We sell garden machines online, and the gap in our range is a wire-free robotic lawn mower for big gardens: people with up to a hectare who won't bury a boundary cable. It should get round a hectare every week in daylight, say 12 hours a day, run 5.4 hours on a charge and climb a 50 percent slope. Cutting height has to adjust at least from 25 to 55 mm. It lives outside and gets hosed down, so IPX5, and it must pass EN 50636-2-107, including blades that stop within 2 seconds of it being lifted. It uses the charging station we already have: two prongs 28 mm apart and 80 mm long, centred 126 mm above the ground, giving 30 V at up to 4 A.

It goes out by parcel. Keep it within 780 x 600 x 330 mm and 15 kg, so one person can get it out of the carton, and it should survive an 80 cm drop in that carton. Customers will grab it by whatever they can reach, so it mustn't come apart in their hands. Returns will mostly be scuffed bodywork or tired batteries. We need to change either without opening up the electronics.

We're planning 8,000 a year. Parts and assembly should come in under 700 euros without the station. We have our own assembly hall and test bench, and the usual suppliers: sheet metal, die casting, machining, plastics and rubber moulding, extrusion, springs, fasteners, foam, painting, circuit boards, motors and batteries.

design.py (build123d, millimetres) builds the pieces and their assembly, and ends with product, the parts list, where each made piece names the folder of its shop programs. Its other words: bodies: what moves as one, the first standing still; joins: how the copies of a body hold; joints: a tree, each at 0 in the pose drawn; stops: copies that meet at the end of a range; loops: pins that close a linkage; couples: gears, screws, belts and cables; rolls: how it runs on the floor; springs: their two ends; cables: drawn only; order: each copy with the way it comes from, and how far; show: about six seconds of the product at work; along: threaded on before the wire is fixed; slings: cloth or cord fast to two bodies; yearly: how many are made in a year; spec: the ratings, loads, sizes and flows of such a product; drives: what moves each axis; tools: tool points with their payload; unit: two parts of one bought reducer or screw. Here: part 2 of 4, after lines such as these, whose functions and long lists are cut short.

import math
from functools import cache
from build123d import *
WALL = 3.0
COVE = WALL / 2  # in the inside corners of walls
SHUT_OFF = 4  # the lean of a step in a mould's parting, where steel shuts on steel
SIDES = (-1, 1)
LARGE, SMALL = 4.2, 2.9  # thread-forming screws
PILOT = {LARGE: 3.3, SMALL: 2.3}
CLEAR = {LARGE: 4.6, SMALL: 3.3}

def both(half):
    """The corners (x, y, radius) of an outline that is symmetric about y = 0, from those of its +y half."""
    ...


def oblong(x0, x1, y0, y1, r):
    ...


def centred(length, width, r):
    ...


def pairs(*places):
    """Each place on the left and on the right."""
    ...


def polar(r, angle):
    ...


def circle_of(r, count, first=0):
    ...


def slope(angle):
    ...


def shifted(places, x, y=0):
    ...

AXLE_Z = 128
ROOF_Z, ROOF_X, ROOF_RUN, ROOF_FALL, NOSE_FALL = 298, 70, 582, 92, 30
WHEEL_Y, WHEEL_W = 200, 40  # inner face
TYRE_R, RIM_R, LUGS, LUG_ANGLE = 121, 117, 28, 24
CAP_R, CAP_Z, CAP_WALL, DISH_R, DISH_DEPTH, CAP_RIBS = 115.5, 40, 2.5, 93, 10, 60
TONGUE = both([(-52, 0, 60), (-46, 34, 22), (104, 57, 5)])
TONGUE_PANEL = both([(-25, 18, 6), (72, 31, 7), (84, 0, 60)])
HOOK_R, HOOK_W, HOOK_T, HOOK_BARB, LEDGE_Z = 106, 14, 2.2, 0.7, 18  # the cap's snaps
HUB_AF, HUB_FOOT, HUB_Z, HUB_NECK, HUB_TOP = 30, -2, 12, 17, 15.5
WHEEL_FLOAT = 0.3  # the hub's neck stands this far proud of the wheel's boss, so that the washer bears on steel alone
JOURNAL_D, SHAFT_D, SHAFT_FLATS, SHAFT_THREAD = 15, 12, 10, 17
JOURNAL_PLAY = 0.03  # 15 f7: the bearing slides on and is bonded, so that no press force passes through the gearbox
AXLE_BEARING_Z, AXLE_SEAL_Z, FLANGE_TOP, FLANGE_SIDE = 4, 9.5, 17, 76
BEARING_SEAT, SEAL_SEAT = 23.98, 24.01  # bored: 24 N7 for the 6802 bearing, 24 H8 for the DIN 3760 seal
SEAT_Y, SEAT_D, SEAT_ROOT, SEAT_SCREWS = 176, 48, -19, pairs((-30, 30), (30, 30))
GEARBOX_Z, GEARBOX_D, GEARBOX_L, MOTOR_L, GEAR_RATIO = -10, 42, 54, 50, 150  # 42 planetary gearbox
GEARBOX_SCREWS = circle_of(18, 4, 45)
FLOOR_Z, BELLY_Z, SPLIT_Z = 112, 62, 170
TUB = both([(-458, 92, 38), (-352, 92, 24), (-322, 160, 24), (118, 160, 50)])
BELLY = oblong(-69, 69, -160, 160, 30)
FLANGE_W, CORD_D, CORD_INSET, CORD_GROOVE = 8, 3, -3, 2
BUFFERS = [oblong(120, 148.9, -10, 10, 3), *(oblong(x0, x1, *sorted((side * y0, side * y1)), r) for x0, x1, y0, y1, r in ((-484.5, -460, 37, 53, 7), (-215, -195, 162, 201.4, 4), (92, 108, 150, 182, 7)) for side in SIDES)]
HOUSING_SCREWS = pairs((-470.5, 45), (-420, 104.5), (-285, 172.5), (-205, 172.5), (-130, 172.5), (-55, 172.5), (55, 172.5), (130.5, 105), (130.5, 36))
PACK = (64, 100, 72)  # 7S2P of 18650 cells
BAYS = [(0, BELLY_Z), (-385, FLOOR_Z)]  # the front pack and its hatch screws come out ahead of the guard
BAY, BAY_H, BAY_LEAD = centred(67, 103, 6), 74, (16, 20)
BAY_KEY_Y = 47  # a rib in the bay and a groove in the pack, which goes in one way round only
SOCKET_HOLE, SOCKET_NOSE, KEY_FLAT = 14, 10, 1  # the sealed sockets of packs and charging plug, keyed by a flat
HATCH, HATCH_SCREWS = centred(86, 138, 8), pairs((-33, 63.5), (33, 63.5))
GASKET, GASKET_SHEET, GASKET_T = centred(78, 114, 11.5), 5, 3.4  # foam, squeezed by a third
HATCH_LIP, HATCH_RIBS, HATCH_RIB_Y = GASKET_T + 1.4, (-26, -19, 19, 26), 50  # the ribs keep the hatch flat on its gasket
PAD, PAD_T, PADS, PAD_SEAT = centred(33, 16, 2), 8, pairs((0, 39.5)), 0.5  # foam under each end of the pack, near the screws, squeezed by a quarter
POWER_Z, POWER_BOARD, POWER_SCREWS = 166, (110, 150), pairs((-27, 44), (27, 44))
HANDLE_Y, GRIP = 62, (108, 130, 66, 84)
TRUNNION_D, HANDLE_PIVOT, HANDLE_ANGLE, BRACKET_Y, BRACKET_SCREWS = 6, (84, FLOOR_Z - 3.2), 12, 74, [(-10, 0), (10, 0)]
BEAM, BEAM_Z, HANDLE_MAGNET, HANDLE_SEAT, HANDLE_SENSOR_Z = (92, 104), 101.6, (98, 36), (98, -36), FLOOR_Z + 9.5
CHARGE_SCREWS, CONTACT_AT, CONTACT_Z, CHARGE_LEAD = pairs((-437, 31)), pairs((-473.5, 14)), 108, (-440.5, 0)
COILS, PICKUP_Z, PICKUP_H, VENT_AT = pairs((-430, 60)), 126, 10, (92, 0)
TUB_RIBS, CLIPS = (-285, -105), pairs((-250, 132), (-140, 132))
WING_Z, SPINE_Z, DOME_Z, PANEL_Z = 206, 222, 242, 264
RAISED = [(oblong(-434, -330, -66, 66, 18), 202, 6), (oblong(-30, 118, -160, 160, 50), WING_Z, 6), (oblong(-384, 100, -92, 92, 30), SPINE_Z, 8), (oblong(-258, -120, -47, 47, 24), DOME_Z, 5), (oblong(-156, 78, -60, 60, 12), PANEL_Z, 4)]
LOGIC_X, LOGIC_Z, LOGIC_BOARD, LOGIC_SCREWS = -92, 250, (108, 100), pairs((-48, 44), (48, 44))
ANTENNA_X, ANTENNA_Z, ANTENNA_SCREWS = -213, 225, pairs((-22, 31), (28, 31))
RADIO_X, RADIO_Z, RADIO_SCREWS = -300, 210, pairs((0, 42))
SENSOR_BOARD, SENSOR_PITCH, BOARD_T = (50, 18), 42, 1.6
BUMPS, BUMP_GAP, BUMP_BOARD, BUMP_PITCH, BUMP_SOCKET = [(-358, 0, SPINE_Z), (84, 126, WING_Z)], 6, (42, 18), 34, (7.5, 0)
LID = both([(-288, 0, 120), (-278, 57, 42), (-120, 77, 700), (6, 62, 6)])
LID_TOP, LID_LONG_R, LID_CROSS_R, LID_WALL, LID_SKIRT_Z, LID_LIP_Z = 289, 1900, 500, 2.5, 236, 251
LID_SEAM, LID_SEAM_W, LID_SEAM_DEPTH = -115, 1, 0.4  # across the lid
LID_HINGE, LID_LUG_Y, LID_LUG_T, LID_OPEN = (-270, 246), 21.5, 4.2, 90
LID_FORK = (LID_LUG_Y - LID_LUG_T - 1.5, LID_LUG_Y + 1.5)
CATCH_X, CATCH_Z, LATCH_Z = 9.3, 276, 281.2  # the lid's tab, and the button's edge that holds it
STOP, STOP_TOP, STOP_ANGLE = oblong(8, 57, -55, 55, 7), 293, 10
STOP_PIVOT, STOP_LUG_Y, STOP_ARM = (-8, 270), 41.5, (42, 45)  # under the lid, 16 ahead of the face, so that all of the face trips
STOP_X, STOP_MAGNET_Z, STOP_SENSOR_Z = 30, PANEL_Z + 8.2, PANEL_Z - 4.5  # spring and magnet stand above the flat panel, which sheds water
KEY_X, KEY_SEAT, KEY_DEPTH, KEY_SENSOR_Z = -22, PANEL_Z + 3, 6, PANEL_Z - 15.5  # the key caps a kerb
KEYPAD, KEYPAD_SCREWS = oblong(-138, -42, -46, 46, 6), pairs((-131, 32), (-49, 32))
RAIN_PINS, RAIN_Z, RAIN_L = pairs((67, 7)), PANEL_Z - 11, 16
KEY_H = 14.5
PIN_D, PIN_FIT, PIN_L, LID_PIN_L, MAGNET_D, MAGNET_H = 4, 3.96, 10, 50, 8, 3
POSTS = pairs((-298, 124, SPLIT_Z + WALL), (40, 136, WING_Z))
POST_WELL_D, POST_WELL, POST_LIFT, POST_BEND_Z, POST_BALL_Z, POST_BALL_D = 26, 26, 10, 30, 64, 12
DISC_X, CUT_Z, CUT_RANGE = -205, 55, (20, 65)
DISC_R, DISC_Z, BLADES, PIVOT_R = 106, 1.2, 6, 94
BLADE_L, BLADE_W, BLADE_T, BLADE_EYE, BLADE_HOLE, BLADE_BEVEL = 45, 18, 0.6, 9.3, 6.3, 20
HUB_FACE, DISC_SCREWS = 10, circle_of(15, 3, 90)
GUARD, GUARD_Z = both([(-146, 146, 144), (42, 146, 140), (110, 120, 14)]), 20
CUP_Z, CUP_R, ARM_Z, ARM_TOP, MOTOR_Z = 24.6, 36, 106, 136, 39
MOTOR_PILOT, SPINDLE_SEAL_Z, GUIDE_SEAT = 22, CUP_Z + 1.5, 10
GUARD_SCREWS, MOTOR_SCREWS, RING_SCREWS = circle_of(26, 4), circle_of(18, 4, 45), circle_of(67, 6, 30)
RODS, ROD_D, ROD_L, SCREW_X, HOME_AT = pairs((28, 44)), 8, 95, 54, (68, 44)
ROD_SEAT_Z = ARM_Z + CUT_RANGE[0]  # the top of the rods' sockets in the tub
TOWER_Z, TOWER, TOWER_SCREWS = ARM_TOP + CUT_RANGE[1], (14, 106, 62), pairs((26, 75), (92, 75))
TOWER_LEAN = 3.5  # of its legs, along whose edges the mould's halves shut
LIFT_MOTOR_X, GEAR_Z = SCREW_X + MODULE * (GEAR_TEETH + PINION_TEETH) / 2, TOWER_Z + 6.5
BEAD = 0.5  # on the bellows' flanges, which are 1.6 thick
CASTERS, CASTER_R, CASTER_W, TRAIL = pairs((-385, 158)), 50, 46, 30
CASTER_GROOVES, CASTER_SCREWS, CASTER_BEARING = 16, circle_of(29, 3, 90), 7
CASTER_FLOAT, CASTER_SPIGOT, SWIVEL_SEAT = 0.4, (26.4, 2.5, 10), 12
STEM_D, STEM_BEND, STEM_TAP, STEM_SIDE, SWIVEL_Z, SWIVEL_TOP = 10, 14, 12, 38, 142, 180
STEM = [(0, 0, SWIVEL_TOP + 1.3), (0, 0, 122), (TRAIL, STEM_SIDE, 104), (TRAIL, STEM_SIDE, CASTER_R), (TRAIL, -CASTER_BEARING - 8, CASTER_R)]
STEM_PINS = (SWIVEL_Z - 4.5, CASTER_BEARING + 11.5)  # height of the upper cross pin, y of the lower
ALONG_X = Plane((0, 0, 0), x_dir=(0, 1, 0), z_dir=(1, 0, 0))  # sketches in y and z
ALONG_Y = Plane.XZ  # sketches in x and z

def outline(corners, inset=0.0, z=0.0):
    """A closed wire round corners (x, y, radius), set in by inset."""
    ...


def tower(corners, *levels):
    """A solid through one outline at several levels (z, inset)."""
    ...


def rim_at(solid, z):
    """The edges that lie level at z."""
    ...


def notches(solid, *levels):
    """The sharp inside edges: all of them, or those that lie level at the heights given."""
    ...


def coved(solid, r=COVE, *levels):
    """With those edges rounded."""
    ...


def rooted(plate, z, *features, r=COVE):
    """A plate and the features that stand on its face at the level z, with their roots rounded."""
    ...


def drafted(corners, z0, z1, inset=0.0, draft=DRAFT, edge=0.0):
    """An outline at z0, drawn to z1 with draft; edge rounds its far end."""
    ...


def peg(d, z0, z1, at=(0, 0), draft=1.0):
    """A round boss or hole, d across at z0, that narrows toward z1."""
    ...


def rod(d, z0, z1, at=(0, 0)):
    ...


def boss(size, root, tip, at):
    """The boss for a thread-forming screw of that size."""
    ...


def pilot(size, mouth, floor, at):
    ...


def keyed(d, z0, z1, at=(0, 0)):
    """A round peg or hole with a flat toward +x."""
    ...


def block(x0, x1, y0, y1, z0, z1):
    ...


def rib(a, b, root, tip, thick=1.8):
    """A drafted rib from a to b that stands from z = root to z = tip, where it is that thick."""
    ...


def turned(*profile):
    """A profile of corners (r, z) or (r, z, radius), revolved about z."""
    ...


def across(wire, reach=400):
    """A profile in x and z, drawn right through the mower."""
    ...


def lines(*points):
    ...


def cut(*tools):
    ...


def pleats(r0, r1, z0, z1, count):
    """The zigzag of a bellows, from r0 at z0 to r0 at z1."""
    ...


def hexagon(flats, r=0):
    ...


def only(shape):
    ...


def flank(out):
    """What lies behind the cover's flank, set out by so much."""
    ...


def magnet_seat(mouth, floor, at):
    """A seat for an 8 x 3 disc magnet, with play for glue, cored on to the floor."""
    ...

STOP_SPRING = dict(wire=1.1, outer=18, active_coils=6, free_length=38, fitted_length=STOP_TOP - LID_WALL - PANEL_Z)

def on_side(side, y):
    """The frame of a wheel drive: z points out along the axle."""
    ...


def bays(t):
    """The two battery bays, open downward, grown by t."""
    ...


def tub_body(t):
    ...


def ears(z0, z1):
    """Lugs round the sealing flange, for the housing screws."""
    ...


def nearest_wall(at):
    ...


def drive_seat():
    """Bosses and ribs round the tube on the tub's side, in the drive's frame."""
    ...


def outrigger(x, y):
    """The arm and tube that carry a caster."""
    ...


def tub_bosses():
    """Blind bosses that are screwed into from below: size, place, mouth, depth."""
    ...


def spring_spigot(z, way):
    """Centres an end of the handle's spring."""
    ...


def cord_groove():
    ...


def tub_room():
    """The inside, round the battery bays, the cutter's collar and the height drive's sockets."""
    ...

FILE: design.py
def make_tub():
    inner, ledge, (x, y, r) = FLOOR_Z + WALL, SPLIT_Z - 4.2, BELLY[2]
    with BuildPart() as tub:
        add(coved(only(tub_body(0).fuse(drafted(TUB, SPLIT_Z, ledge, -FLANGE_W))), COVE, ledge))
        add(coved(only(tub_body(0) & block(-x - 5, x + 5, r - y, y - r, FLOOR_Z - 5, inner))))  # where the belly meets the floor
        add([on_side(side, SEAT_Y) * peg(SEAT_D + 5.6, 0, SEAT_ROOT, draft=-0.7) for side in SIDES])
        fillet([e for e in notches(only(tub.part)) if math.hypot((e @ 0.5).X, (e @ 0.5).Z - AXLE_Z) < SEAT_D / 2 + 4], COVE)
        add([*ears(SPLIT_Z, SPLIT_Z - WALL), *(peg(9, SPLIT_Z - 1, SPLIT_Z - 14, at) for at in HOUSING_SCREWS)])
        add([rib(at, nearest_wall(at), SPLIT_Z - 1, SPLIT_Z - 12) for at in HOUSING_SCREWS] + [drafted(corners, SPLIT_Z, ledge) for corners in BUFFERS])
        add([on_side(side, SEAT_Y) * part for side in SIDES for part in drive_seat()])
        add([part for at in CASTERS for part in outrigger(*at)])
        # Everything that stands up inside
        standing = [boss(size, z, z + depth + 2, at) for size, at, z, depth in tub_bosses()]
        standing += [boss(SMALL, BELLY_Z + BAY_H, POWER_Z, at) for at in POWER_SCREWS] + [boss(LARGE, FLOOR_Z, inner + 11, at) for at in shifted(TOWER_SCREWS, DISC_X)]
        standing += [peg(7, PICKUP_Z, FLOOR_Z, at, -1) for at in COILS]
        standing += [boss(SMALL, FLOOR_Z, HANDLE_SENSOR_Z, at) for at in sensor_screws(*HANDLE_MAGNET, 90)]
        standing += [rib((x, -165), (x, 165), FLOOR_Z, inner + 7) for x in TUB_RIBS] + [rib((x - 5, y + k * 6), (x + 5, y + k * 6), FLOOR_Z, inner + 20, 2) for x, y in CLIPS for k in SIDES]
        cut(only(tub_room().cut(*standing)))
        add((bays(WALL)[1] & block(-500, 0, -100, 100, SPLIT_Z - 1, 300)))
        cut(*bays(0), peg(2 * CUP_R + 6, FLOOR_Z, inner + 7, (DISC_X, 0), -1), *(keyed(SOCKET_HOLE, z + BAY_H - 1, z + BAY_H + 4, (x + BAY_LEAD[0], BAY_LEAD[1])) for x, z in BAYS))
        add([spring_spigot(FLOOR_Z, -1), *(rib((x, BAY_KEY_Y), (x, BAY_KEY_Y + 5), z + BAY_H + 1, z + 6, 1.6) for x, z in BAYS)])
        cut(*(pilot(SMALL, HANDLE_SENSOR_Z, FLOOR_Z + 1.2, at) for at in sensor_screws(*HANDLE_MAGNET, 90)))
        cut(cord_groove())
        cut(*(pilot(LARGE, SPLIT_Z, SPLIT_Z - 14, at) for at in HOUSING_SCREWS), *(pilot(size, z, z + depth, at) for size, at, z, depth in tub_bosses()))
        cut(*(pilot(SMALL, POWER_Z, POWER_Z - 23, at) for at in POWER_SCREWS), *(pilot(LARGE, inner + 11, inner - 0.5, at) for at in shifted(TOWER_SCREWS, DISC_X)))
        cut(*(rod(ROD_D - 0.05, ROD_SEAT_Z, inner, at) for at in shifted(RODS, DISC_X)), rod(7.96, inner + 6, inner, (DISC_X + SCREW_X, 0)), *(pilot(SMALL, PICKUP_Z, inner, at) for at in COILS))
        cut(keyed(SOCKET_HOLE, FLOOR_Z, inner + 1, CHARGE_LEAD), rod(12, FLOOR_Z, inner, VENT_AT))
        cut(*(rod(SWIVEL_SEAT, SWIVEL_Z, SWIVEL_TOP, at) for at in CASTERS))  # reamed through, 12 H7, for two flanged bushes
        cut(*(on_side(side, SEAT_Y) * hole for side in SIDES for hole in [seat_bore(), *(pilot(LARGE, 0, -14, at) for at in SEAT_SCREWS)]))
    return only(tub.part)


def seat_bore():
    return peg(SEAT_D + 0.4, 0, -24, draft=0.6)


@cache
def raised(t):
    """The upper housing's raised parts as one body, set in by t."""
    first, *others = [drafted(corners, SPLIT_Z - t, top - t, t, edge=edge - t) for corners, top, edge in RAISED]
    return only(first.fuse(*others).clean())


def sensor_seats():
    """Each one-axis Hall board under the upper housing: x, y, the level of its back, and its angle."""
    return [*((x, y, z - POST_WELL - 3.5, 0) for x, y, z in POSTS), (STOP_X, 0, STOP_SENSOR_Z, 90), (KEY_X, 0, KEY_SENSOR_Z, 90)]


def bump_sensor_seats():
    return [(x, y, z - 11, 90) for x, y, z in BUMPS]


def sensor_screws(x, y, angle, pitch=SENSOR_PITCH):
    return shifted(circle_of(pitch / 2, 2, angle), x, y)


def wells(t):
    """Hollows in the upper housing for the posts and the key, grown by t."""
    posts = [(peg(POST_WELL_D + 2 * t, z - t / 2, z - POST_WELL - t, (x, y)), z - POST_WELL - t) for x, y, z in POSTS]
    key = peg(13.6 + 2 * t, PANEL_Z - t / 2 if t else KEY_SEAT, KEY_SEAT - KEY_DEPTH - 0.5 - t, (KEY_X, 0))
    return [*(well.fillet(COVE + t, rim_at(well, floor)) for well, floor in posts), key]


def lug(pivot, y0, y1, foot, x0, x1, r=4.5):
    """An upright plate from the level foot to an eye round the pivot (x, z)."""
    x, z = pivot
    end = z + math.copysign(r, z - foot)
    side = across(outline([(x0, foot, 0), (x1, foot, 0), (x1 - 0.5, end, r - 0.5), (x0 + 0.5, end, r - 0.5)]))
    return only(side & drafted(oblong(x0 - 5, x1 + 5, min(y0, y1), max(y0, y1), 0), end, foot, draft=-0.55))


def pin_hole(pivot, d, y0, y1):
    return Pos(pivot[0], 0, pivot[1]) * (ALONG_Y * rod(d, -y0, -y1))


def make_upper_housing():
    top, under = SPLIT_Z + WALL, PANEL_Z - 1
    hung = [(at, under, LOGIC_Z) for at in shifted(LOGIC_SCREWS, LOGIC_X)] + [(at, DOME_Z - 1, ANTENNA_Z) for at in shifted(ANTENNA_SCREWS, ANTENNA_X)] + [(at, SPINE_Z - 1, RADIO_Z) for at in shifted(RADIO_SCREWS, RADIO_X)]
    roots = [z - 1 for _, _, z in POSTS] + [under, under]
    hung += [(at, root, z) for (x, y, z, angle), root in zip(sensor_seats(), roots) for at in sensor_screws(x, y, angle)]
    hung += [(at, root - 1, z) for (x, y, z, angle), (_, _, root) in zip(bump_sensor_seats(), BUMPS) for at in sensor_screws(x, y, angle, BUMP_PITCH)]
    stop_screws, nubs = sensor_screws(STOP_X, 0, 90), shifted(circle_of(STOP_SPRING["outer"] / 2 + 2, 4, 45), STOP_X)
    with BuildPart() as housing:
        add([coved(only(drafted(TUB, SPLIT_Z, top, -FLANGE_W).fuse(raised(0)))), *ears(SPLIT_Z, top)])
        cut(coved(only(raised(WALL).fuse(drafted(TUB, SPLIT_Z, SPLIT_Z - 9, -20))), WALL))
        add([*wells(2.5), peg(19, under, KEY_SEAT, (KEY_X, 0))])
        fillet(notches(only(housing.part), SPLIT_Z, WING_Z - WALL, PANEL_Z - WALL, PANEL_Z), COVE)
        lugs = [lug(LID_HINGE, side * (LID_LUG_Y - LID_LUG_T), side * LID_LUG_Y, SPINE_Z - 1, LID_HINGE[0] - 4.9, LID_HINGE[0] + 15.5) for side in SIDES]
        stops = [rib(a, b, SPINE_Z - 1, LID_HINGE[1] - 9.6, 3) for a, b in zip(*(pairs((LID_HINGE[0] - 3.4, y)) for y in (LID_FORK[0] - 0.9, LID_FORK[1] + 0.9)))]  # the open lid's forks lean on these, past centre
        add(rooted(block(LID_HINGE[0] - 9, LID_HINGE[0] + 18, -30, 30, SPINE_Z - 2, SPINE_Z), SPINE_Z, *lugs, *stops).cut(raised(WALL / 2)))
        add([*(boss(SMALL, root, tip, at) for at, root, tip in hung), *(peg(7.4, RAIN_Z, under, at, -1) for at in RAIN_PINS), *(boss(SMALL, under, PANEL_Z - 10, at) for at in KEYPAD_SCREWS)])
        add([rib((x, side * 90), (x, side * 162), top - 1, top + 8) for x in (-240, -170, -90) for side in SIDES])
        add([rib(a, b, SPLIT_Z + 1, SPLIT_Z - 8, 2) for a, b in (*zip(pairs((-300, 155.4)), pairs((-40, 155.4))), pairs((-453.4, 50)))])  # they find the tub, and stiffen the seal's land
        add([lug(STOP_PIVOT, side * (STOP_LUG_Y - 3.6), side * STOP_LUG_Y, under, STOP_PIVOT[0] - 5, STOP_PIVOT[0] + 5) for side in SIDES])
        add([*(peg(3, under, PANEL_Z + 3, at, 3) for at in nubs), *(boss(SMALL, under, STOP_SENSOR_Z + 10, at) for at in stop_screws)])  # the nubs seat the stop spring
        cut(*wells(0), *(pilot(SMALL, tip, tip + 8.5 if at in stop_screws else min(root - 1, tip + 15), at) for at, root, tip in hung))
        cut(*(pilot(SMALL, z, z - 11, at) for x, y, z in POSTS for at in sensor_screws(x, y, 0)), *(rod(CLEAR[LARGE], SPLIT_Z, top, at) for at in HOUSING_SCREWS), *(pilot(SMALL, PANEL_Z, PANEL_Z - 8.2, at) for at in KEYPAD_SCREWS))
        cut(pin_hole(LID_HINGE, PIN_FIT, -30, 30), pin_hole(STOP_PIVOT, PIN_FIT, -60, 60), *(rod(3.2, RAIN_Z, PANEL_Z, at) for at in RAIN_PINS))
        cut(drafted(oblong(-134, -131, -9, 9, 1.4), PANEL_Z, PANEL_Z - 4, draft=0))  # for the keypad's tail
    return only(housing.part)


def make_body_seal():
    path = outline(TUB, CORD_INSET)
    return Solid.sweep(Face(Wire.make_circle(CORD_D / 2, Plane(path @ 0, z_dir=path % 0))), path)


def make_hatch():
    """From the face that the gasket lies on. Its rim and four posts stop on the tub."""
    with BuildPart() as hatch:
        add([drafted(HATCH, 0, -WALL, edge=1.5), drafted(HATCH, 0, GASKET_T)])
        cut(drafted(HATCH, GASKET_T, 0, WALL))
        add([drafted(BAY, 0, HATCH_LIP, 0.6), *(peg(8, 0, GASKET_T, at) for at in HATCH_SCREWS)])
        cut(drafted(BAY, HATCH_LIP, 0, 2.6), *(rod(CLEAR[LARGE], -WALL, GASKET_T, at) for at in HATCH_SCREWS))
        add([rib((x, -HATCH_RIB_Y), (x, HATCH_RIB_Y), 0, HATCH_LIP, 1.7) for x in HATCH_RIBS])
        cut(*(Pos(*at) * drafted(PAD, 0, -PAD_SEAT, -0.2) for at in PADS))
    return hatch.part


def make_hatch_gasket():
    with BuildPart() as gasket:
        with BuildSketch():
            add(Face(outline(GASKET)))
            add(Face(outline(BAY)), mode=Mode.SUBTRACT)
        extrude(amount=GASKET_SHEET)
    return gasket.part


def make_pack_pad():
    with BuildPart() as pad:
        extrude(Face(outline(PAD)), amount=PAD_T, dir=(0, 0, 1))
    return pad.part


def make_battery():
    with BuildPart() as pack:
        Box(*PACK, align=(Align.CENTER, Align.CENTER, Align.MIN))
        fillet(pack.edges().filter_by(Axis.Z), 7)
        chamfer(pack.faces().sort_by(Axis.Z)[-1].edges(), 1.5)
        cut(rod(20, PACK[2], PACK[2] - 2.4, BAY_LEAD), keyed(SOCKET_NOSE + 0.1, PACK[2], PACK[2] - 9, BAY_LEAD), block(-2.3, 2.3, BAY_KEY_Y - 1.4, PACK[1], 0, PACK[2]))  # its plug and its keyway
    return pack.part


def handle_span(x0, x1, *edge):
    """From x0 to x1, and across between an edge of corners (y, z) and its mirror image."""
    return ALONG_X * tower([*((y, z, 0) for y, z in edge), *((-y, z, 0) for y, z in reversed(edge))], (x0, 0), (x1, 0))


def behind_beam():
    """All that lies behind a plane that leans from the beam's back to the grip's foot; the mould's halves shut on it."""
    top, foot = Vector(BEAM[1], BEAM_Z - 1.5), Vector(GRIP[0] - 1.5, GRIP[2])
    high, low = top * 2 - foot, foot * 2 - top
    return across(Wire(lines(high, low, (200, low.Y), (200, high.Y), high)))


def handle_rooms():
    """The room between the handle's cheeks: at the beam, and over the grip."""
    ahead, behind = (handle_span(60, 150, (HANDLE_Y + flare, GRIP[2] - 5), (HANDLE_Y, BEAM_Z - 1.5), (HANDLE_Y + 0.3, FLOOR_Z + 5)) for flare in (0.6, -0.6))
    return [ahead.cut(behind_beam()), behind & behind_beam()]


def grip(t):
    """The bar, or with t its hollow."""
    return drafted(oblong(GRIP[0], GRIP[1], -HANDLE_Y - 2, HANDLE_Y + 2, 5 if t else 0), GRIP[2] - t, GRIP[3] - t, t, 2, 4 - t if t else 0)


def make_handle():
    (x0, x1, z0, _), (x, z), outer = GRIP, HANDLE_PIVOT, HANDLE_Y + 4
    knee = x + (FLOOR_Z - z) * slope(HANDLE_ANGLE / 2)  # the cheeks lie on the tub ahead of here at rest, and behind here when lifted
    side = across(outline([(x - 9, FLOOR_Z, 0), (x - 8.7, FLOOR_Z - 11, 3), (x0 - 3, z0, 4), (x1 + 1.8, z0, 0), (x1 + 0.9, FLOOR_Z - 22, 10), (x0 - 2, FLOOR_Z - (x0 - 2 - knee) * slope(HANDLE_ANGLE), 0), (knee, FLOOR_Z, 0)]))
    bar, end, middle = grip(0), HANDLE_Y + 1.5, sum(BEAM) / 2
    beam = block(*BEAM, -end, end, BEAM_Z - WALL, BEAM_Z).fuse(rib((middle, -end - 1), (middle, end + 1), BEAM_Z - 2, BEAM_Z - 10, 2)) & block(*BEAM, -end, end, 0, BEAM_Z)
    with BuildPart() as handle:
        add((handle_span(60, 150, (outer - 0.6, z0 - 1), (outer, z), (outer - 0.1, FLOOR_Z + 1)) & side).cut(*handle_rooms()))
        add(bar.fillet(4, [e for e in rim_at(bar, GRIP[3]) if e.length > 50]))
        fillet(notches(only(handle.part), GRIP[3]), 1.2)
        cut(grip(2.6).cut(*(rib((x0, y), (x1, y), GRIP[3], z0 - 3, 1.4) for y in range(-48, 49, 12))))
        add([coved(only(beam), 1), boss(SMALL, BEAM_Z - 1, BEAM_Z - 10, HANDLE_MAGNET), spring_spigot(BEAM_Z, 1)])
        add([pin_hole(HANDLE_PIVOT, TRUNNION_D, way * (outer - 1), way * (BRACKET_Y + 2)) for way in SIDES])
        cut(pilot(SMALL, BEAM_Z, BEAM_Z - 10, HANDLE_MAGNET))
    return only(handle.part)


def make_handle_bracket():
    """From the tub's floor, which closes its saddle over a trunnion of the handle."""
    plate, r, low = centred(31, 15, 4), TRUNNION_D / 2, HANDLE_PIVOT[1] - FLOOR_Z - TRUNNION_D / 2 - 0.1
    saddle = across(outline([(-r - 2.8, -1, 0), (-r - 2.6, low - 2.6, r + 2.4), (r + 2.6, low - 2.6, r + 2.4), (r + 2.8, -1, 0)]))
    with BuildPart() as bracket:
        add([drafted(plate, 0, -WALL), only(saddle & drafted(plate, 0, low - 3, draft=SHUT_OFF))])
        cut(across(outline([(-r - 0.25, 1, 0), (-r - 0.1, low, r), (r + 0.1, low, r), (r + 0.25, 1, 0)])), *(rod(CLEAR[LARGE], 0, -WALL, at) for at in BRACKET_SCREWS))
    return only(bracket.part)


TRAY, TRAY_Z, PLUG_Z = oblong(-483, -429, -38, 38, 8), 96, 98.5


def make_charge_block():
    with BuildPart() as tray:
        add(drafted(TRAY, FLOOR_Z, TRAY_Z, edge=3))
        cut(drafted(TRAY, FLOOR_Z, TRAY_Z + 2.5, 2.5, edge=1).cut(*(boss(SMALL, TRAY_Z, CONTACT_Z, at) for at in CONTACT_AT), *(peg(13, TRAY_Z, FLOOR_Z, at) for at in CHARGE_SCREWS)))
        add([rib((x - 5, y + k * 7.2), (x + 7, y + k * 7.2), TRAY_Z + 1, CONTACT_Z + 2, 1.6) for x, y in CONTACT_AT for k in SIDES])
        cut(*(pilot(SMALL, CONTACT_Z, TRAY_Z + 2, at) for at in CONTACT_AT), *(peg(9, TRAY_Z, FLOOR_Z - WALL, at) for at in CHARGE_SCREWS), *(rod(CLEAR[LARGE], TRAY_Z, FLOOR_Z, at) for at in CHARGE_SCREWS))
        add(peg(SOCKET_HOLE + 5, PLUG_Z - 1, PLUG_Z + 4, CHARGE_LEAD))  # holds the plug, which meets its socket as the block is screwed on
        cut(keyed(SOCKET_HOLE - 0.2, PLUG_Z, PLUG_Z + 4, CHARGE_LEAD), rod(4, TRAY_Z, TRAY_Z + 3, (-455, 0)))  # and a drain
    return only(tray.part)


CONTACT = dict(t=0.5, w=12, r=2, tail=5, reach=13, height=30)


def make_charge_contact():
    """From its screw hole. The dock's prong bends the upright leaf, until that lies against the tub's nose."""
    t, w, r, tail, reach, height = CONTACT.values()
    with BuildPart() as contact:
        with BuildSketch(ALONG_Y):
            add(Face(outline([(tail, 0, 0), (-reach, 0, r + t), (-reach, height, 0), (t - reach, height, 0), (t - reach, t, r), (tail, t, 0)])))
        extrude(amount=w / 2, both=True)
        cut(rod(CLEAR[SMALL], 0, t))
    return contact.part


GROUND_PLANE, GROUND_T = oblong(-34, 35, -38, 38, 10), 1


def make_ground_plane():
    with BuildPart() as plate:
        with BuildSketch():
            add(Face(outline(GROUND_PLANE)))
            with Locations(*ANTENNA_SCREWS):
                Circle(CLEAR[SMALL] / 2, mode=Mode.SUBTRACT)
        extrude(amount=GROUND_T)
    return plate.part


def bare_board(size, holes):
    with BuildPart() as board:
        with BuildSketch():
            RectangleRounded(*size, 2)
            with Locations(*holes):
                Circle(1.6, mode=Mode.SUBTRACT)
        extrude(amount=BOARD_T)
    return board.part


def make_power_board():
    return bare_board(POWER_BOARD, POWER_SCREWS)


def make_logic_board():
    return bare_board(LOGIC_BOARD, LOGIC_SCREWS)


def make_sensor_board():
    return bare_board(SENSOR_BOARD, sensor_screws(0, 0, 0))


def make_bump_board():
    return bare_board(BUMP_BOARD, sensor_screws(0, 0, 0, BUMP_PITCH))


# ================================================================ lid and controls
def along_lid(section):
    """A section across the lid's highest place, swept forward along its crown."""
    return Solid.revolve(Face(section), 13, Axis((ROOF_X, 0, LID_TOP - LID_LONG_R), (0, -1, 0)))


def lid_rib(y):
    """Under the crown, with a rounded root."""
    crown = lambda at: LID_TOP - LID_CROSS_R + math.sqrt((LID_CROSS_R - LID_WALL) ** 2 - at**2)
    def flank(way):  # out from its middle, up from the crown's underside, radius
        return [(y + way * out, crown(y + way * out) + up, r) for out, up, r in ((0.85, -20, 0), (1.07, 0.05, 1), (2.6, 0.1, 0), (2.6, 1, 0))]
    return along_lid(ALONG_X * outline([*flank(1), *reversed(flank(-1))], z=ROOF_X))

def lid_body(t):
    centre = LID_TOP - LID_CROSS_R
    arc = Edge.make_three_point_arc(*(Vector(ROOF_X, y, centre + z) for z, y in (polar(LID_CROSS_R - t, a) for a in (-12, 0, 12))))
    crown = along_lid(Wire([arc, *lines(arc @ 1, arc @ 1 - Vector(0, 0, 90), arc @ 0 - Vector(0, 0, 90), arc @ 0)]))
    body = only(drafted(LID, 230 - t, 300, t, 1) & crown)
    return body.fillet(4.5 - t, max((f for f in body.faces() if f.normal_at().Z > 0.9), key=lambda f: f.area).edges())


def under_lid(up):
    """What lies below the edge of the lid's skirt."""
    edge = [(-320, LID_LIP_Z), (-258, LID_LIP_Z), (-250, LID_SKIRT_Z), (-40, PANEL_Z), (40, PANEL_Z)]
    return across(Wire(lines(*((x, z + up) for x, z in edge), (40, 180), (-320, 180), (-320, LID_LIP_Z + up))), 120)


def arm_notches():
    """In the lid's rear wall, over the arms of the stop button."""
    top, back = STOP_PIVOT[1] + 6, LID[3][0]
    return [ALONG_X * drafted([(side * y, z, 0) for y, z in ((STOP_ARM[0] - 3, 250), (STOP_ARM[1] + 3, 250), (STOP_ARM[1] + 1.5, top), (STOP_ARM[0] - 1.5, top))], back - 5, back + 5, draft=0) for side in SIDES]


def make_lid():
    (x, z), back = LID_HINGE, LID[3][0]
    cheek = across(outline([(x - 20, LID_LIP_Z, 0), (x - 9, LID_LIP_Z, 0), (x - 5, z - 5.5, 5), (x + 8, z - 5.5, 5), (x + 14, z - 2.6, 0), (x + 85, z + 25, 0), (x - 20, z + 25, 0)]))
    with BuildPart() as lid:
        add(lid_body(0))
        cut(lid_body(LID_WALL), under_lid(0), ALONG_X * drafted([(-19, 250, 0), (19, 250, 0), (18, CATCH_Z, 0), (-18, CATCH_Z, 0)], back - 5, back + 5, draft=0), *arm_notches())
        cut(block(LID_SEAM, LID_SEAM + LID_SEAM_W, -90, 90, PANEL_Z, LID_TOP).cut(lid_body(LID_SEAM_DEPTH)))
        add(across(outline([(back - 2.5, CATCH_Z, 0), (CATCH_X - 1.4, CATCH_Z, 0), (CATCH_X, CATCH_Z + 1.4, 0), (CATCH_X, CATCH_Z + 2, 0), (back - 2.5, CATCH_Z + 2, 0)]), 16))
        add([only(cheek & lid_rib(side * y) & lid_body(1)) for y in LID_FORK for side in SIDES])  # a fork round each lug
        add(peg(5, KEY_SEAT + KEY_H + 0.8, LID_TOP - 3.6, (KEY_X, 0), -1))  # keeps the safety key in
        cut(pin_hole(LID_HINGE, PIN_D + 0.2, -30, 30))
    return only(lid.part)


def under_stop(up):
    x, near, far = STOP_PIVOT[0], -30, 100
    return across(Wire(lines((near, PANEL_Z + up), (x, PANEL_Z + up), (far, PANEL_Z + up + (far - x) * slope(STOP_ANGLE)), (far, 220), (near, 220), (near, PANEL_Z + up))), 90)


def stop_body(t):
    return drafted(STOP, PANEL_Z - 1 - t, STOP_TOP - t, t, 0.8, 5 - t)


def stop_arms(t=0.0):
    """They reach forward under the lid to the pivot, and rest on the panel ahead of it."""
    (x, z), front = STOP_PIVOT, STOP[0][0]
    side = across(outline([(x - 9 + t, PANEL_Z - t, 0), (front + 1.5, PANEL_Z - t, 0), (front + 1.5, z + 4.5 - t, 0), (x - 8.6 + t, z + 4.5 - t, 4)]))
    return [only(side & drafted(oblong(x - 20, front + 5, *sorted(way * y for y in STOP_ARM), 0), z + 5, PANEL_Z - 2, t, -0.55)) for way in SIDES]


def make_stop_button():
    front = STOP[0][0]
    with BuildPart() as button:
        add([stop_body(0), *stop_arms()])
        cut(stop_body(LID_WALL), under_stop(0), ALONG_X * drafted([(-19, 250, 0), (19, 250, 0), (18, LATCH_Z, 0), (-18, LATCH_Z, 0)], front - 2, front + 4, draft=0))
        add(peg(11, STOP_MAGNET_Z, STOP_TOP - 1, (STOP_X, 0), -0.6))
        cut(magnet_seat(STOP_MAGNET_Z, STOP_TOP - LID_WALL, (STOP_X, 0)), pin_hole(STOP_PIVOT, PIN_D + 0.2, -60, 60))
    return only(button.part)


def make_safety_key():
    """From the kerb that it caps."""
    foot = -KEY_DEPTH
    with BuildPart() as key:
        add([peg(24, 0, 2.5), peg(13.3, 0, foot), lug((0, KEY_H - 4.5), -1.4, 1.4, 2, -10, 10)])
        cut(magnet_seat(foot, 0, (0, 0)))
    return key.part


def make_keypad():
    with BuildPart() as keypad:
        extrude(Face(outline(KEYPAD)), amount=2, dir=(0, 0, 1))
        cut(*(rod(CLEAR[SMALL], 0, 2, at) for at in KEYPAD_SCREWS))
        with BuildSketch(Plane.XY.offset(2)):
            with Locations((-90, 0)):
                with GridLocations(30, 28, 2, 3):
                    RectangleRounded(18, 18, 5)
        extrude(amount=0.6)
    return keypad.part


# ================================================================ wheel drives; z points out along the axle
def flange_seats():
    """The straight seats of bearing and seal, and the seal's lead-in: r, z."""
    bearing, seal = BEARING_SEAT / 2, SEAL_SEAT / 2
    return [(bearing, AXLE_BEARING_Z), (bearing, AXLE_SEAL_Z - 0.5), (seal, AXLE_SEAL_Z), (seal, FLANGE_TOP - 1), (seal + 0.4, FLANGE_TOP)]


def make_drive_flange():
    """From the tub's seat. Takes the 42 gearbox (pilot 22, 4 x M3 on 36), a 6802 bearing and a 15 x 24 x 7 seal."""
    square, r, floor = centred(FLANGE_SIDE, FLANGE_SIDE, 8), SEAT_D / 2, GEARBOX_Z + 3.5
    with BuildPart() as flange:
        add(drafted(square, 0, 12))
        cut(drafted(square, 12, 3.5, 2.4, edge=1.2))
        add(turned((0, 0), (r, 0), (r - 0.15, GEARBOX_Z + 0.8), (r - 0.9, GEARBOX_Z), (0, GEARBOX_Z)))
        cut(turned((0, 4), (r - 2.6, 4), (r - 2.8, floor), (0, floor)))
        add(peg(29.6, GEARBOX_Z + 1, FLANGE_TOP, draft=0.6))
        fillet(notches(only(flange.part), floor), COVE)
        cut(*(peg(5.8, floor, floor + 2, at, -1) for at in GEARBOX_SCREWS))  # flat seats for the screws' heads
        add([*(rib(polar(13, a), polar(FLANGE_SIDE / 2 - 1, a), 3, 11) for a in range(0, 360, 90)), *(rib(polar(13, a), polar(22, a), GEARBOX_Z + 1, 3, 2) for a in range(0, 360, 90))])
        cut(turned((0, GEARBOX_Z), (11.05, GEARBOX_Z), (10.9, AXLE_BEARING_Z), *flange_seats(), (0, FLANGE_TOP)), turned((r, 0), (r + 2.9, 0), (r + 2.85, 1.5, 0.8), (r + 0.03, 1.5, 0.8)))
        cut(*(rod(3.4, GEARBOX_Z, GEARBOX_Z + 4, at) for at in GEARBOX_SCREWS), *(rod(CLEAR[LARGE], 0, 4, at) for at in SEAT_SCREWS))
    return only(flange.part)


def make_wheel_gearbox():
    back, r, bore = GEARBOX_Z - GEARBOX_L, GEARBOX_D / 2, JOURNAL_D / 2 + 0.05
    with BuildPart() as case:
        add(turned((bore, GEARBOX_Z + 2), (10.95, GEARBOX_Z + 2), (10.95, GEARBOX_Z), (r - 0.5, GEARBOX_Z), (r, GEARBOX_Z - 0.5), (r, back + 8), (r - 1, back + 8), (r - 1, back), (5, back), (5, back + 4), (17.5, back + 4), (17.5, GEARBOX_Z - 14), (bore, GEARBOX_Z - 14)))
        cut(*(rod(3, GEARBOX_Z, GEARBOX_Z - 9, at) for at in GEARBOX_SCREWS))
    return case.part


SHAFT_SHOULDER, SHAFT_END = WHEEL_Y - SEAT_Y + HUB_FOOT, WHEEL_Y - SEAT_Y + HUB_TOP - 0.5


def make_wheel_shaft():
    """The gearbox's planet carriers and output shaft, with a shoulder for the hub, two flats and an M10 end."""
    back, r, tip = GEARBOX_Z - GEARBOX_L, (JOURNAL_D - JOURNAL_PLAY) / 2, SHAFT_END + SHAFT_THREAD
    with BuildPart() as shaft:
        add(turned((0, back + 16), (4.5, back + 16), (4.5, back + 4.2), (17, back + 4.2), (17, GEARBOX_Z - 14.1), (r, GEARBOX_Z - 14.1), (r, SHAFT_SHOULDER - 1.5), (r - 0.5, SHAFT_SHOULDER),
                   (SHAFT_D / 2, SHAFT_SHOULDER), (SHAFT_D / 2, SHAFT_END), (5, SHAFT_END), (5, tip - 1), (4, tip), (0, tip)))
        cut(*(block(-8, 8, side * SHAFT_FLATS / 2, side * 8, SHAFT_SHOULDER, SHAFT_END) for side in SIDES))
    return shaft.part


def motor_case(d, length, shaft):
    """A brushless motor's case and stator, below z = 0."""
    r = d / 2
    return turned((shaft / 2 + 0.05, 0), (r - 1, 0), (r, -1), (r, 10 - length), (r - 0.6, 10 - length), (r - 0.6, 1 - length), (r - 1.6, -length), (0, -length), (0, 2 - length), (shaft / 2 + 0.05, 2 - length), (shaft / 2 + 0.05, 9 - length), (r / 2 + 0.4, 9 - length), (r / 2 + 0.4, -9), (shaft / 2 + 0.05, -9))


def motor_rotor(d, length, shaft, nose):
    return turned((0, 2.2 - length), (shaft / 2, 2.2 - length), (shaft / 2, 9.2 - length), (d / 4, 9.2 - length), (d / 4, -9.2), (shaft / 2, -9.2), (shaft / 2, nose), (0, nose))


def make_wheel_motor():
    with BuildPart() as motor:
        add(motor_case(GEARBOX_D, MOTOR_L, 5))
    return motor.part


def make_wheel_rotor():
    with BuildPart() as rotor:
        add([motor_rotor(GEARBOX_D, MOTOR_L, 5, 14), rod(8, 5, 14)])
    return rotor.part


def hub_bore():
    with BuildSketch() as bore:
        Circle(SHAFT_D / 2 + 0.04)
        Rectangle(20, SHAFT_FLATS + 0.08, mode=Mode.INTERSECT)
    return bore.sketch


def make_wheel_hub():
    """A hexagon that passes the shaft's torque into the wheel. Its neck goes through the wheel's web, so that the nut (15 N m) clamps only steel."""
    bore = hub_bore()
    with BuildPart() as hub:
        extrude(Face(outline(hexagon(HUB_AF, 2))), amount=HUB_Z - HUB_FOOT, dir=(0, 0, 1))
        add(rod(HUB_NECK, 0, HUB_TOP - HUB_FOOT))
        extrude(bore, amount=HUB_TOP - HUB_FOOT, mode=Mode.SUBTRACT)
    return hub.part


def wheel_web():
    """The middle line of the wheel's web, from its hub to its rim: r, z."""
    return [(24, 4.5), (92, 4.5), (97, LEDGE_Z + 1.5), (RIM_R - 1, LEDGE_Z + 1.5)]


def make_wheel():
    """From the tyre's inner face. The hub's hexagon drives it; its boss is captive between the hub's shoulder and the washer, clear of the nut's load."""
    web, top, boss_top = wheel_web(), CAP_Z - CAP_WALL, HUB_TOP - WHEEL_FLOAT
    below = turned((0, -5), (0, 3), *((r + 1.1 * (k in (1, 2)), z - 1.5) for k, (r, z) in enumerate(web)), (RIM_R - 1, -5))
    with BuildPart() as wheel:
        add([rib(polar(16, a), polar(RIM_R - 2, a), 4, 25, 1.8) for a in range(15, 360, 30)])
        add([turned((0, 3), (0, 6), *((r - 1.1 * (k in (1, 2)), z + 1.5) for k, (r, z) in enumerate(web)), (RIM_R - 1, 3)), drafted(hexagon(HUB_AF + 6.4, 5), 4, boss_top)])
        cut(below)
        add(drafted(hexagon(HUB_AF + 6.4, 5), 4, HUB_FOOT + 0.5))
        add(turned((RIM_R - 2.4, 2), (RIM_R - 0.2, 2), (RIM_R, LEDGE_Z + 1.5), (RIM_R - 0.2, top), (RIM_R - 2.4, top), (RIM_R - 2.8, LEDGE_Z + 1.5)))
        cut(drafted(hexagon(HUB_AF + 0.06, 2), HUB_Z, HUB_FOOT, draft=-0.5), rod(HUB_NECK + 0.2, 0, 30), peg(34, boss_top, 30, draft=-20))
        cut(*(Rot(0, 0, a) * block(HOOK_R - HOOK_T - 1.2, HOOK_R + 0.05, -HOOK_W / 2 - 0.4, HOOK_W / 2 + 0.4, LEDGE_Z - 1, LEDGE_Z + 4) for a in range(0, 360, 90)))
    return only(wheel.part)


def lug_place(k):
    """The frame of the tyre's lug k: z points outward, y along the lug."""
    way = SIDES[k % 2]
    return Rot(0, 0, 360 * k / LUGS) * Pos(0, 0, WHEEL_W / 2 + way * 4) * Rot(way * LUG_ANGLE, 0, 0) * Plane((0, 0, 0), x_dir=(0, 1, 0), z_dir=(1, 0, 0)).location


def make_tyre():
    top = CAP_Z - CAP_WALL
    lug_shape = drafted(centred(8.6, 31, 3), TYRE_R - 1.5, AXLE_Z + 0.5, draft=12)
    with BuildPart() as tyre:
        add(turned((RIM_R - 1.2, 0), (TYRE_R - 0.4, 0, 1.5), (TYRE_R, WHEEL_W / 2), (TYRE_R - 0.4, WHEEL_W, 1.5), (CAP_R + 0.4, WHEEL_W), (CAP_R + 0.4, top), (RIM_R - 0.2, top), (RIM_R, LEDGE_Z + 1.5), (RIM_R - 0.2, 2), (RIM_R - 1.2, 2)))
        add([lug_place(k) * lug_shape for k in range(LUGS)])
        add(rod(2 * AXLE_Z, -1, WHEEL_W + 1), mode=Mode.INTERSECT)
    return only(tyre.part)


def cap_body(t):
    """What lies behind the cap's face, set in by t."""
    top, floor = CAP_Z - t, CAP_Z - DISH_DEPTH - t
    dish = turned((0, floor), (DISH_R - 13 + t / 3, floor), (DISH_R + t / 3 + 1.3, top + 1), (0, top + 1)).cut(drafted(TONGUE, top + 2, floor - 1, 0.75 * t + 0.5, -20))
    dish = only(dish).fillet(CAP_WALL / 2 + t, [e for e in dish.edges() if (e @ 0.5).Z < top])
    return only(rod(2 * CAP_R + 20 * t, 0 if t else CAP_Z - DISH_DEPTH - 5, top).cut(dish, drafted(TONGUE_PANEL, top + 1, top - 2, -0.5 * t - 0.6, 30, CAP_WALL / 2)))


def make_wheel_cap():
    floor, catch, back, cove = CAP_Z - DISH_DEPTH, LEDGE_Z - 0.1, CAP_Z - CAP_WALL, CAP_WALL / 2
    hook = across(outline([(HOOK_R - HOOK_T - 3, back + 0.5, 0), (HOOK_R - HOOK_T - 0.3, back + 0.02, cove), (HOOK_R - HOOK_T, catch - 5, 0), (HOOK_R - 0.8, catch - 5, 0), (HOOK_R + HOOK_BARB, catch - 0.8, 0), (HOOK_R + HOOK_BARB, catch, 0), (HOOK_R, catch, 0), (HOOK_R, back + 0.02, cove), (HOOK_R + 3, back + 0.5, 0)]))
    hook = only(hook & drafted(oblong(90, 120, -HOOK_W / 2, HOOK_W / 2, 0), CAP_Z, 0, draft=0.6))
    with BuildPart() as cap:
        add(cap_body(0))
        add([rib(polar(34, a), polar(DISH_R - 11, a), floor - 0.5, floor + 1.4, 1.5) for a in (360 * (k + 0.5) / CAP_RIBS for k in range(CAP_RIBS)) if 38 < a < 322])
        cut(cap_body(CAP_WALL))
        fillet(notches(only(cap.part), back), cove)
        add([Rot(0, 0, a) * hook for a in range(0, 360, 90)])
    return only(cap.part)


# ================================================================ casters
def stem_path():
    with BuildLine() as path:
        FilletPolyline(*STEM, radius=STEM_BEND)
    return path.wire()


def make_caster_stem():
    path = stem_path()
    with BuildPart() as stem:
        add(Solid.sweep(Face(Wire.make_circle(STEM_D / 2, Plane(path @ 0, z_dir=path % 0))), path))
        cut(rod(5, STEM[0][2], STEM[0][2] - STEM_TAP), pin_hole((TRAIL, CASTER_R), 5, STEM[-1][1], STEM[-1][1] + STEM_TAP))
        cut(rod(4.2, STEM[0][2], STEM[0][2] - STEM_TAP - 2), pin_hole((TRAIL, CASTER_R), 4.2, STEM[-1][1], STEM[-1][1] + STEM_TAP + 2))
        cut(*(place * rod(3, -8, 8) for place in stem_pin_places()))
    return stem.part


def stem_pin_places():
    """Each cross pin lies in the plane of the bend beside it."""
    return [Plane((0, 0, STEM_PINS[0]), z_dir=(TRAIL, STEM_SIDE, 0)).location, Pos(TRAIL, STEM_PINS[1], CASTER_R)]


def caster_shell(t):
    """Half a wheel from its middle plane, set in by t."""
    half = CASTER_W / 2 - t
    return turned((0, -t), (CASTER_R - t, -t), (CASTER_R - t - 0.3, 8, 50), (CASTER_R - t - 4.5, half, 6 - t), (0, half))


def caster_half(screw_posts, shoulder):
    """A grooved half with its seat for a 6000 bearing."""
    grooves = [Rot(0, 0, 360 * (k + 0.5) / CASTER_GROOVES) * drafted(oblong(42, 55, -0.8, 0.8, 0), 0, CASTER_W / 2 + 1, draft=-1) for k in range(CASTER_GROOVES)]
    room = caster_shell(2.8).cut(peg(31, 0, CASTER_W, draft=-1), *screw_posts, *(rib(polar(14, a), polar(CASTER_R, a), CASTER_W, 1, 1.4) for a in (30, 150, 270)))
    bore = turned((0, 0), (11.1, 0), (11, shoulder), (12.955, shoulder), (12.955, CASTER_BEARING + 2.8), (13.1, CASTER_W / 2 - 0.6), (13.7, CASTER_W / 2), (0, CASTER_W / 2))
    return caster_shell(0).cut(*room.solids(), bore, *(g.cut(caster_shell(1)) for g in grooves))


def make_caster_wheel():
    """Its bearing locates the wheel, and the screws draw its tapered spigot home in the other half."""
    d, length, taper = CASTER_SPIGOT
    with BuildPart() as half:
        add(caster_half([peg(10.4, 0, CASTER_W, at, -1) for at in CASTER_SCREWS], CASTER_BEARING))
        add(turned((11.1, 0), (d / 2, 0), (d / 2 - length * slope(taper), -length), (11.15, -length)))
        cut(*(peg(6.6, 3, CASTER_W, at, -1) for at in CASTER_SCREWS), *(rod(CLEAR[SMALL], 0, 3, at) for at in CASTER_SCREWS))
    return only(half.part)


def make_caster_back():
    """Its bearing stops on the spacer between the inner rings, short of the shoulder, so that no clamping force passes through the balls."""
    d, length, taper = CASTER_SPIGOT
    with BuildPart() as half:
        add(caster_half([boss(SMALL, CASTER_W, 0, at) for at in CASTER_SCREWS], CASTER_BEARING - CASTER_FLOAT))
        cut(peg(d, 0, length + 0.3, draft=taper), *(peg(PILOT[SMALL] + 0.1, 0, 20, at, 0.55) for at in CASTER_SCREWS))
    return only(half.part)


def make_caster_cap():
    """A soft plug with a ring that grips the bore."""
    half = CASTER_W / 2
    with BuildPart() as cap:
        add(turned((0, half), (13.1, half), (13.05, half - 2.4), (13.4, half - 3), (13, half - 5.5), (12.6, half - 6), (11.4, half - 6), (11.3, half - 2), (0, half - 2)))
    return cap.part


# ================================================================ cutter, from the blades' underside
def make_blade():
    """From its pivot; both long edges are ground."""
    run = BLADE_T / slope(BLADE_BEVEL)
    with BuildPart() as blade:
        with BuildSketch(ALONG_X.offset(-BLADE_EYE)):
            Polygon((-BLADE_W / 2, 0), (BLADE_W / 2, 0), (BLADE_W / 2 - run, BLADE_T), (run - BLADE_W / 2, BLADE_T), align=None)
        extrude(amount=BLADE_L)
        cut(rod(BLADE_HOLE, 0, BLADE_T))
    return blade.part


BLADE_SCREW = dict(head=10, height=2.8, shoulder=6, length=7, socket=3, sunk=1.9)


def make_blade_screw():
    """From the face that the blade lies on; M4."""
    head, height, shoulder, length, socket, sunk = BLADE_SCREW.values()
    with BuildPart() as screw:
        add(turned((0, -height), (head / 2, -height, 0.8), (head / 2, 0), (shoulder / 2, 0), (shoulder / 2, DISC_Z), (2, DISC_Z), (2, DISC_Z + length), (0, DISC_Z + length)))
        with BuildSketch(Plane.XY.offset(-height)):
            RegularPolygon(socket / 2, 6, major_radius=False)
        extrude(amount=sunk, mode=Mode.SUBTRACT)
    return screw.part


def disc_face():
    """The disc's underside from the hub to the edge: r, z."""
    return [(0, HUB_FACE - WALL), (21, HUB_FACE - WALL), (24, DISC_Z), (82, DISC_Z), (83, DISC_Z + 0.8), (85, DISC_Z + 0.8), (86, DISC_Z), (DISC_R - 4, DISC_Z)]


def make_disc():
    top = DISC_Z + WALL
    with BuildPart() as disc:
        add(turned(*disc_face(), (DISC_R, DISC_Z + 4), (DISC_R + 0.2, DISC_Z + 11), (DISC_R - 2.2, DISC_Z + 11), (DISC_R - 2.5, DISC_Z + 5), (DISC_R - 5, top), (26, top), (23, HUB_FACE), (0, HUB_FACE)))
        add([peg(10, top + 7, top - 1, at, -1) for at in circle_of(PIVOT_R, BLADES)] + [rib(polar(24, a), polar(DISC_R - 2, a), top - 1, HUB_FACE - 0.5) for a in range(0, 360, 30)])
        cut(*(rod(5, DISC_Z, DISC_Z + 8, at) for at in circle_of(PIVOT_R, BLADES)), *(rod(4.4, DISC_Z, top + 7, at) for at in circle_of(PIVOT_R, BLADES)))
        cut(rod(16.1, 0, HUB_FACE), *(rod(4.5, 0, HUB_FACE, at) for at in DISC_SCREWS))
    return only(disc.part)


DISC_HUB = dict(d=40, flange=8, neck=16, low=HUB_FACE - WALL, top=CUP_Z - 1.6, bore=8)


def make_disc_hub():
    d, flange, neck, low, top, bore = DISC_HUB.values()
    a, b = HUB_FACE, HUB_FACE + flange
    with BuildPart() as hub:
        add(turned((bore / 2, low), (neck / 2 - 0.5, low), (neck / 2, low + 0.5), (neck / 2, a), (d / 2 - 0.5, a), (d / 2, a + 0.5), (d / 2, b - 0.5), (d / 2 - 0.5, b), (neck / 2, b), (neck / 2, top - 0.5), (neck / 2 - 0.5, top), (bore / 2, top)))
        cut(*(rod(4, a, b, at) for at in DISC_SCREWS), pin_hole((0, a + flange / 2), 4, 0, -d))
    return hub.part


def guard_body(t):
    return drafted(GUARD, -3 - t, GUARD_Z + WALL - t, t, 3, 8 - t)


def under_guard(up):
    """Opens the guard toward the nose and the tail; the skirts stay at its sides."""
    low, high = -3 + up, GUARD_Z - 7 + up
    return across(Wire(lines((-190, high), (-122, high), (-108, low), (96, low), (102, GUARD_Z - 1 + up), (160, GUARD_Z - 1 + up), (160, -40), (-190, -40), (-190, high))), 190)


GUARD_LAND = 30.4  # it stops on the motor cup, inside the bellows' flange


def make_guard():
    top = GUARD_Z + WALL
    with BuildPart() as guard:
        add(guard_body(0))
        cut(guard_body(WALL), under_guard(0))
        # Ribs run from the hub over the disc, and overlap those on top, which start outside the bellows
        add([rib(polar(22.5, a), polar(96, a), GUARD_Z + 1, GUARD_Z - 6.5, 2) for a in range(15, 360, 30)] + [rib(polar(34, a), polar(96, a), GUARD_Z + 1, GUARD_Z - 6.5, 2) for a in range(0, 360, 30)])
        add([rib(polar(56, a), polar(100 if abs(a) < 45 else 132, a), top - 1, top + 9) for a in range(-180, 180, 15)] + [peg(2 * GUARD_LAND, top - 1, CUP_Z)])
        cut(peg(DISC_HUB["d"] + 1, CUP_Z, GUARD_Z - 1, draft=-1), *(peg(8, CUP_Z, GUARD_Z - 1, at, -1) for at in MOTOR_SCREWS), *(rod(CLEAR[LARGE], GUARD_Z - 1, CUP_Z, at) for at in GUARD_SCREWS))
    return only(guard.part)


def make_blade_motor():
    """From its face: a 57 brushless motor with a pilot of 22 and 4 x M4 on 36."""
    r = MOTOR_PILOT / 2
    with BuildPart() as motor:
        add([motor_case(57, 64, 10), turned((5.05, 0), (r, 0), (r, 2), (r - 0.5, 2.5), (5.05, 2.5))])
        cut(*(rod(4, 0, -8, at) for at in MOTOR_SCREWS))
    return motor.part


def make_blade_rotor():
    shoulder, end = MOTOR_Z - DISC_HUB["top"], MOTOR_Z - DISC_HUB["low"] - 0.3
    with BuildPart() as rotor:
        add([motor_rotor(57, 64, 10, shoulder - 1.5), peg(10, shoulder - 1.5, shoulder, draft=15), rod(7.98, shoulder, end)])  # the cone leads the seal's lip on
        cut(block(-5, 5, 3.4, 5, shoulder + 3, end), rod(5, end, end - 12))
    return rotor.part


def cup_body(t):
    body = peg(2 * (CUP_R - t) + 2 * t * slope(0.8), ARM_Z + WALL + t, CUP_Z + t, draft=0.8)
    return body.fillet(COVE, rim_at(body, CUP_Z + t)) if t else body


def make_motor_cup():
    """Carries the blade motor. Two bushes run on one rod; a slot on the other keeps it from turning, and takes up the mouldings' scatter."""
    plate, brace, pilot_r = ARM_Z + WALL, ARM_TOP - 3, MOTOR_PILOT / 2 + 0.2
    corners = both([(-41, 41, 40), (8, 41, 20), (20, 54, 9), (42, 54, 12), (SCREW_X + 11, 10, 10)])
    # The cup's wall goes on above the plate as a collar, and two webs tie each guide boss to it.
    collar, bevel = peg(2 * CUP_R + 1.2, plate, brace), across(outline([(-50, plate, 0), (-23.4, plate, 0), (0, ARM_TOP, 0), (-50, ARM_TOP, 0)]))
    webs = [rib(at, polar(CUP_R - 1, math.copysign(a, at[1])), ARM_Z, brace - 1, 2.4) for at in RODS for a in (27, 88)]
    guides = [*(peg(15.4, ARM_TOP, ARM_Z, at, -0.6) for at in RODS), peg(17, ARM_Z + 14, ARM_Z, (SCREW_X, 0), -0.6), *(rib(at, (SCREW_X, 0), ARM_Z, ARM_Z + 13, 2.2) for at in RODS)]
    standing = [peg(26.4, MOTOR_Z - 0.3, CUP_Z, draft=-0.7), *(peg(8.6, MOTOR_Z, CUP_Z, at, -0.7) for at in MOTOR_SCREWS), *(rib((0, 0), at, CUP_Z, MOTOR_Z - 0.6, 4) for at in MOTOR_SCREWS), *(boss(LARGE, CUP_Z, MOTOR_Z - 1.5, at) for at in GUARD_SCREWS)]
    with BuildPart() as cup:
        add([coved(only(cup_body(0).fuse(drafted(corners, plate, ARM_Z)))), rooted(drafted(corners, plate, ARM_Z), plate, collar, *webs, *guides)])
        add([rib(RODS[1], HOME_AT, ARM_Z, ARM_TOP - 4, 2.2), peg(12, ARM_TOP - 1, ARM_Z, HOME_AT, -0.6)])
        cut(bevel, peg(2 * (CUP_R - WALL), plate, ARM_TOP, draft=-1.2))
        cut(cup_body(WALL).cut(rooted(rod(2 * CUP_R, CUP_Z, CUP_Z + WALL), CUP_Z + WALL, *standing, r=1)))
        # One core pin forms the seal's seat, 19 H8, and the six crush ribs that centre the motor's pilot; a lip keeps the seal in.
        cut(turned((0, CUP_Z), (7, CUP_Z), (7, SPINDLE_SEAL_Z), (9.5, SPINDLE_SEAL_Z), (9.5, SPINDLE_SEAL_Z + 5.3), (10.4, MOTOR_Z - 3), (pilot_r, MOTOR_Z - 3), (pilot_r, MOTOR_Z - 0.8), (pilot_r + 0.5, MOTOR_Z), (0, MOTOR_Z)))
        add([rod(1.4, MOTOR_Z - 3.2, MOTOR_Z - 0.8, at) for at in circle_of(MOTOR_PILOT / 2 + 0.7, 6)])
        cut(*(peg(4.7, MOTOR_Z, CUP_Z, at, 0.55) for at in MOTOR_SCREWS), *(pilot(LARGE, CUP_Z, CUP_Z + 10.5, at) for at in GUARD_SCREWS))
        cut(rod(GUIDE_SEAT, ARM_Z, ARM_TOP, RODS[0]))  # reamed through, 10 H7, for two wrapped bushes
        cut(*(Pos(*RODS[1]) * drafted(centred(ROD_D + 0.2, ROD_D + 1.4, 4), ARM_Z + 10, z, draft=-0.6) for z in (ARM_Z, ARM_TOP)))
        cut(rod(11.9, ARM_Z, ARM_Z + 9, (SCREW_X, 0)), peg(12.3, ARM_Z + 15, ARM_Z + 9, (SCREW_X, 0)), magnet_seat(ARM_TOP - 1, ARM_Z + 2.5, HOME_AT))
    return only(cup.part)


def motor_pleats():
    """The inside of the motor's bellows, from the guard to the tub."""
    return pleats(CUP_R + 3, CUP_R + 13, GUARD_Z + WALL + 3, FLOOR_Z - CUT_Z - 5, 4)


def bead(r, z):
    return [(r - 1, z), (r - 0.3, z + BEAD), (r + 0.3, z + BEAD), (r + 1, z)]


def make_motor_bellows():
    foot, top, inside, flange = GUARD_Z + WALL, FLOOR_Z - CUT_Z, motor_pleats(), CUP_Z - GUARD_Z - WALL
    r, hole = inside[0][0], GUARD_LAND + 0.1
    with BuildPart() as bellows:
        add(turned((hole, foot), (hole, CUP_Z), *bead(32.6, CUP_Z), (r, CUP_Z), *inside, (r, top), *bead(58, top), (62, top), (62, top - flange), (r + 2.6, top - flange), *((a + 2.6, z) for a, z in reversed(inside)), (r + 2.6, foot)))
    return bellows.part


def make_bellows_ring():
    """From the tub's floor, on which it stops; it squeezes the bellows' bead by a quarter."""
    with BuildPart() as ring:
        add(turned((53, -1.6), (63, -1.6), (63.1, 0), (72, 0), (71.9, -4), (53.1, -4)))
        with Locations(*RING_SCREWS):
            Hole(CLEAR[SMALL] / 2)
    return ring.part


# ================================================================ height drive, from the disc's axis on the ground
TOWER_FOOT = FLOOR_Z + WALL + 11


def tower_section(t):
    """The room under the tower, grown by t."""
    y = TOWER[2]
    half = [(y - (TOWER_Z - TOWER_FOOT) * slope(TOWER_LEAN), TOWER_Z, 3), (y, TOWER_FOOT, WALL + COVE), (120, TOWER_FOOT, 0), (120, 100, 0)]
    return ALONG_X * tower([*half, *((-a, z, r) for a, z, r in reversed(half))], (-30, -t), (150, -t))


def lift_motor_screws():
    return pairs((LIFT_MOTOR_X, 8.5))
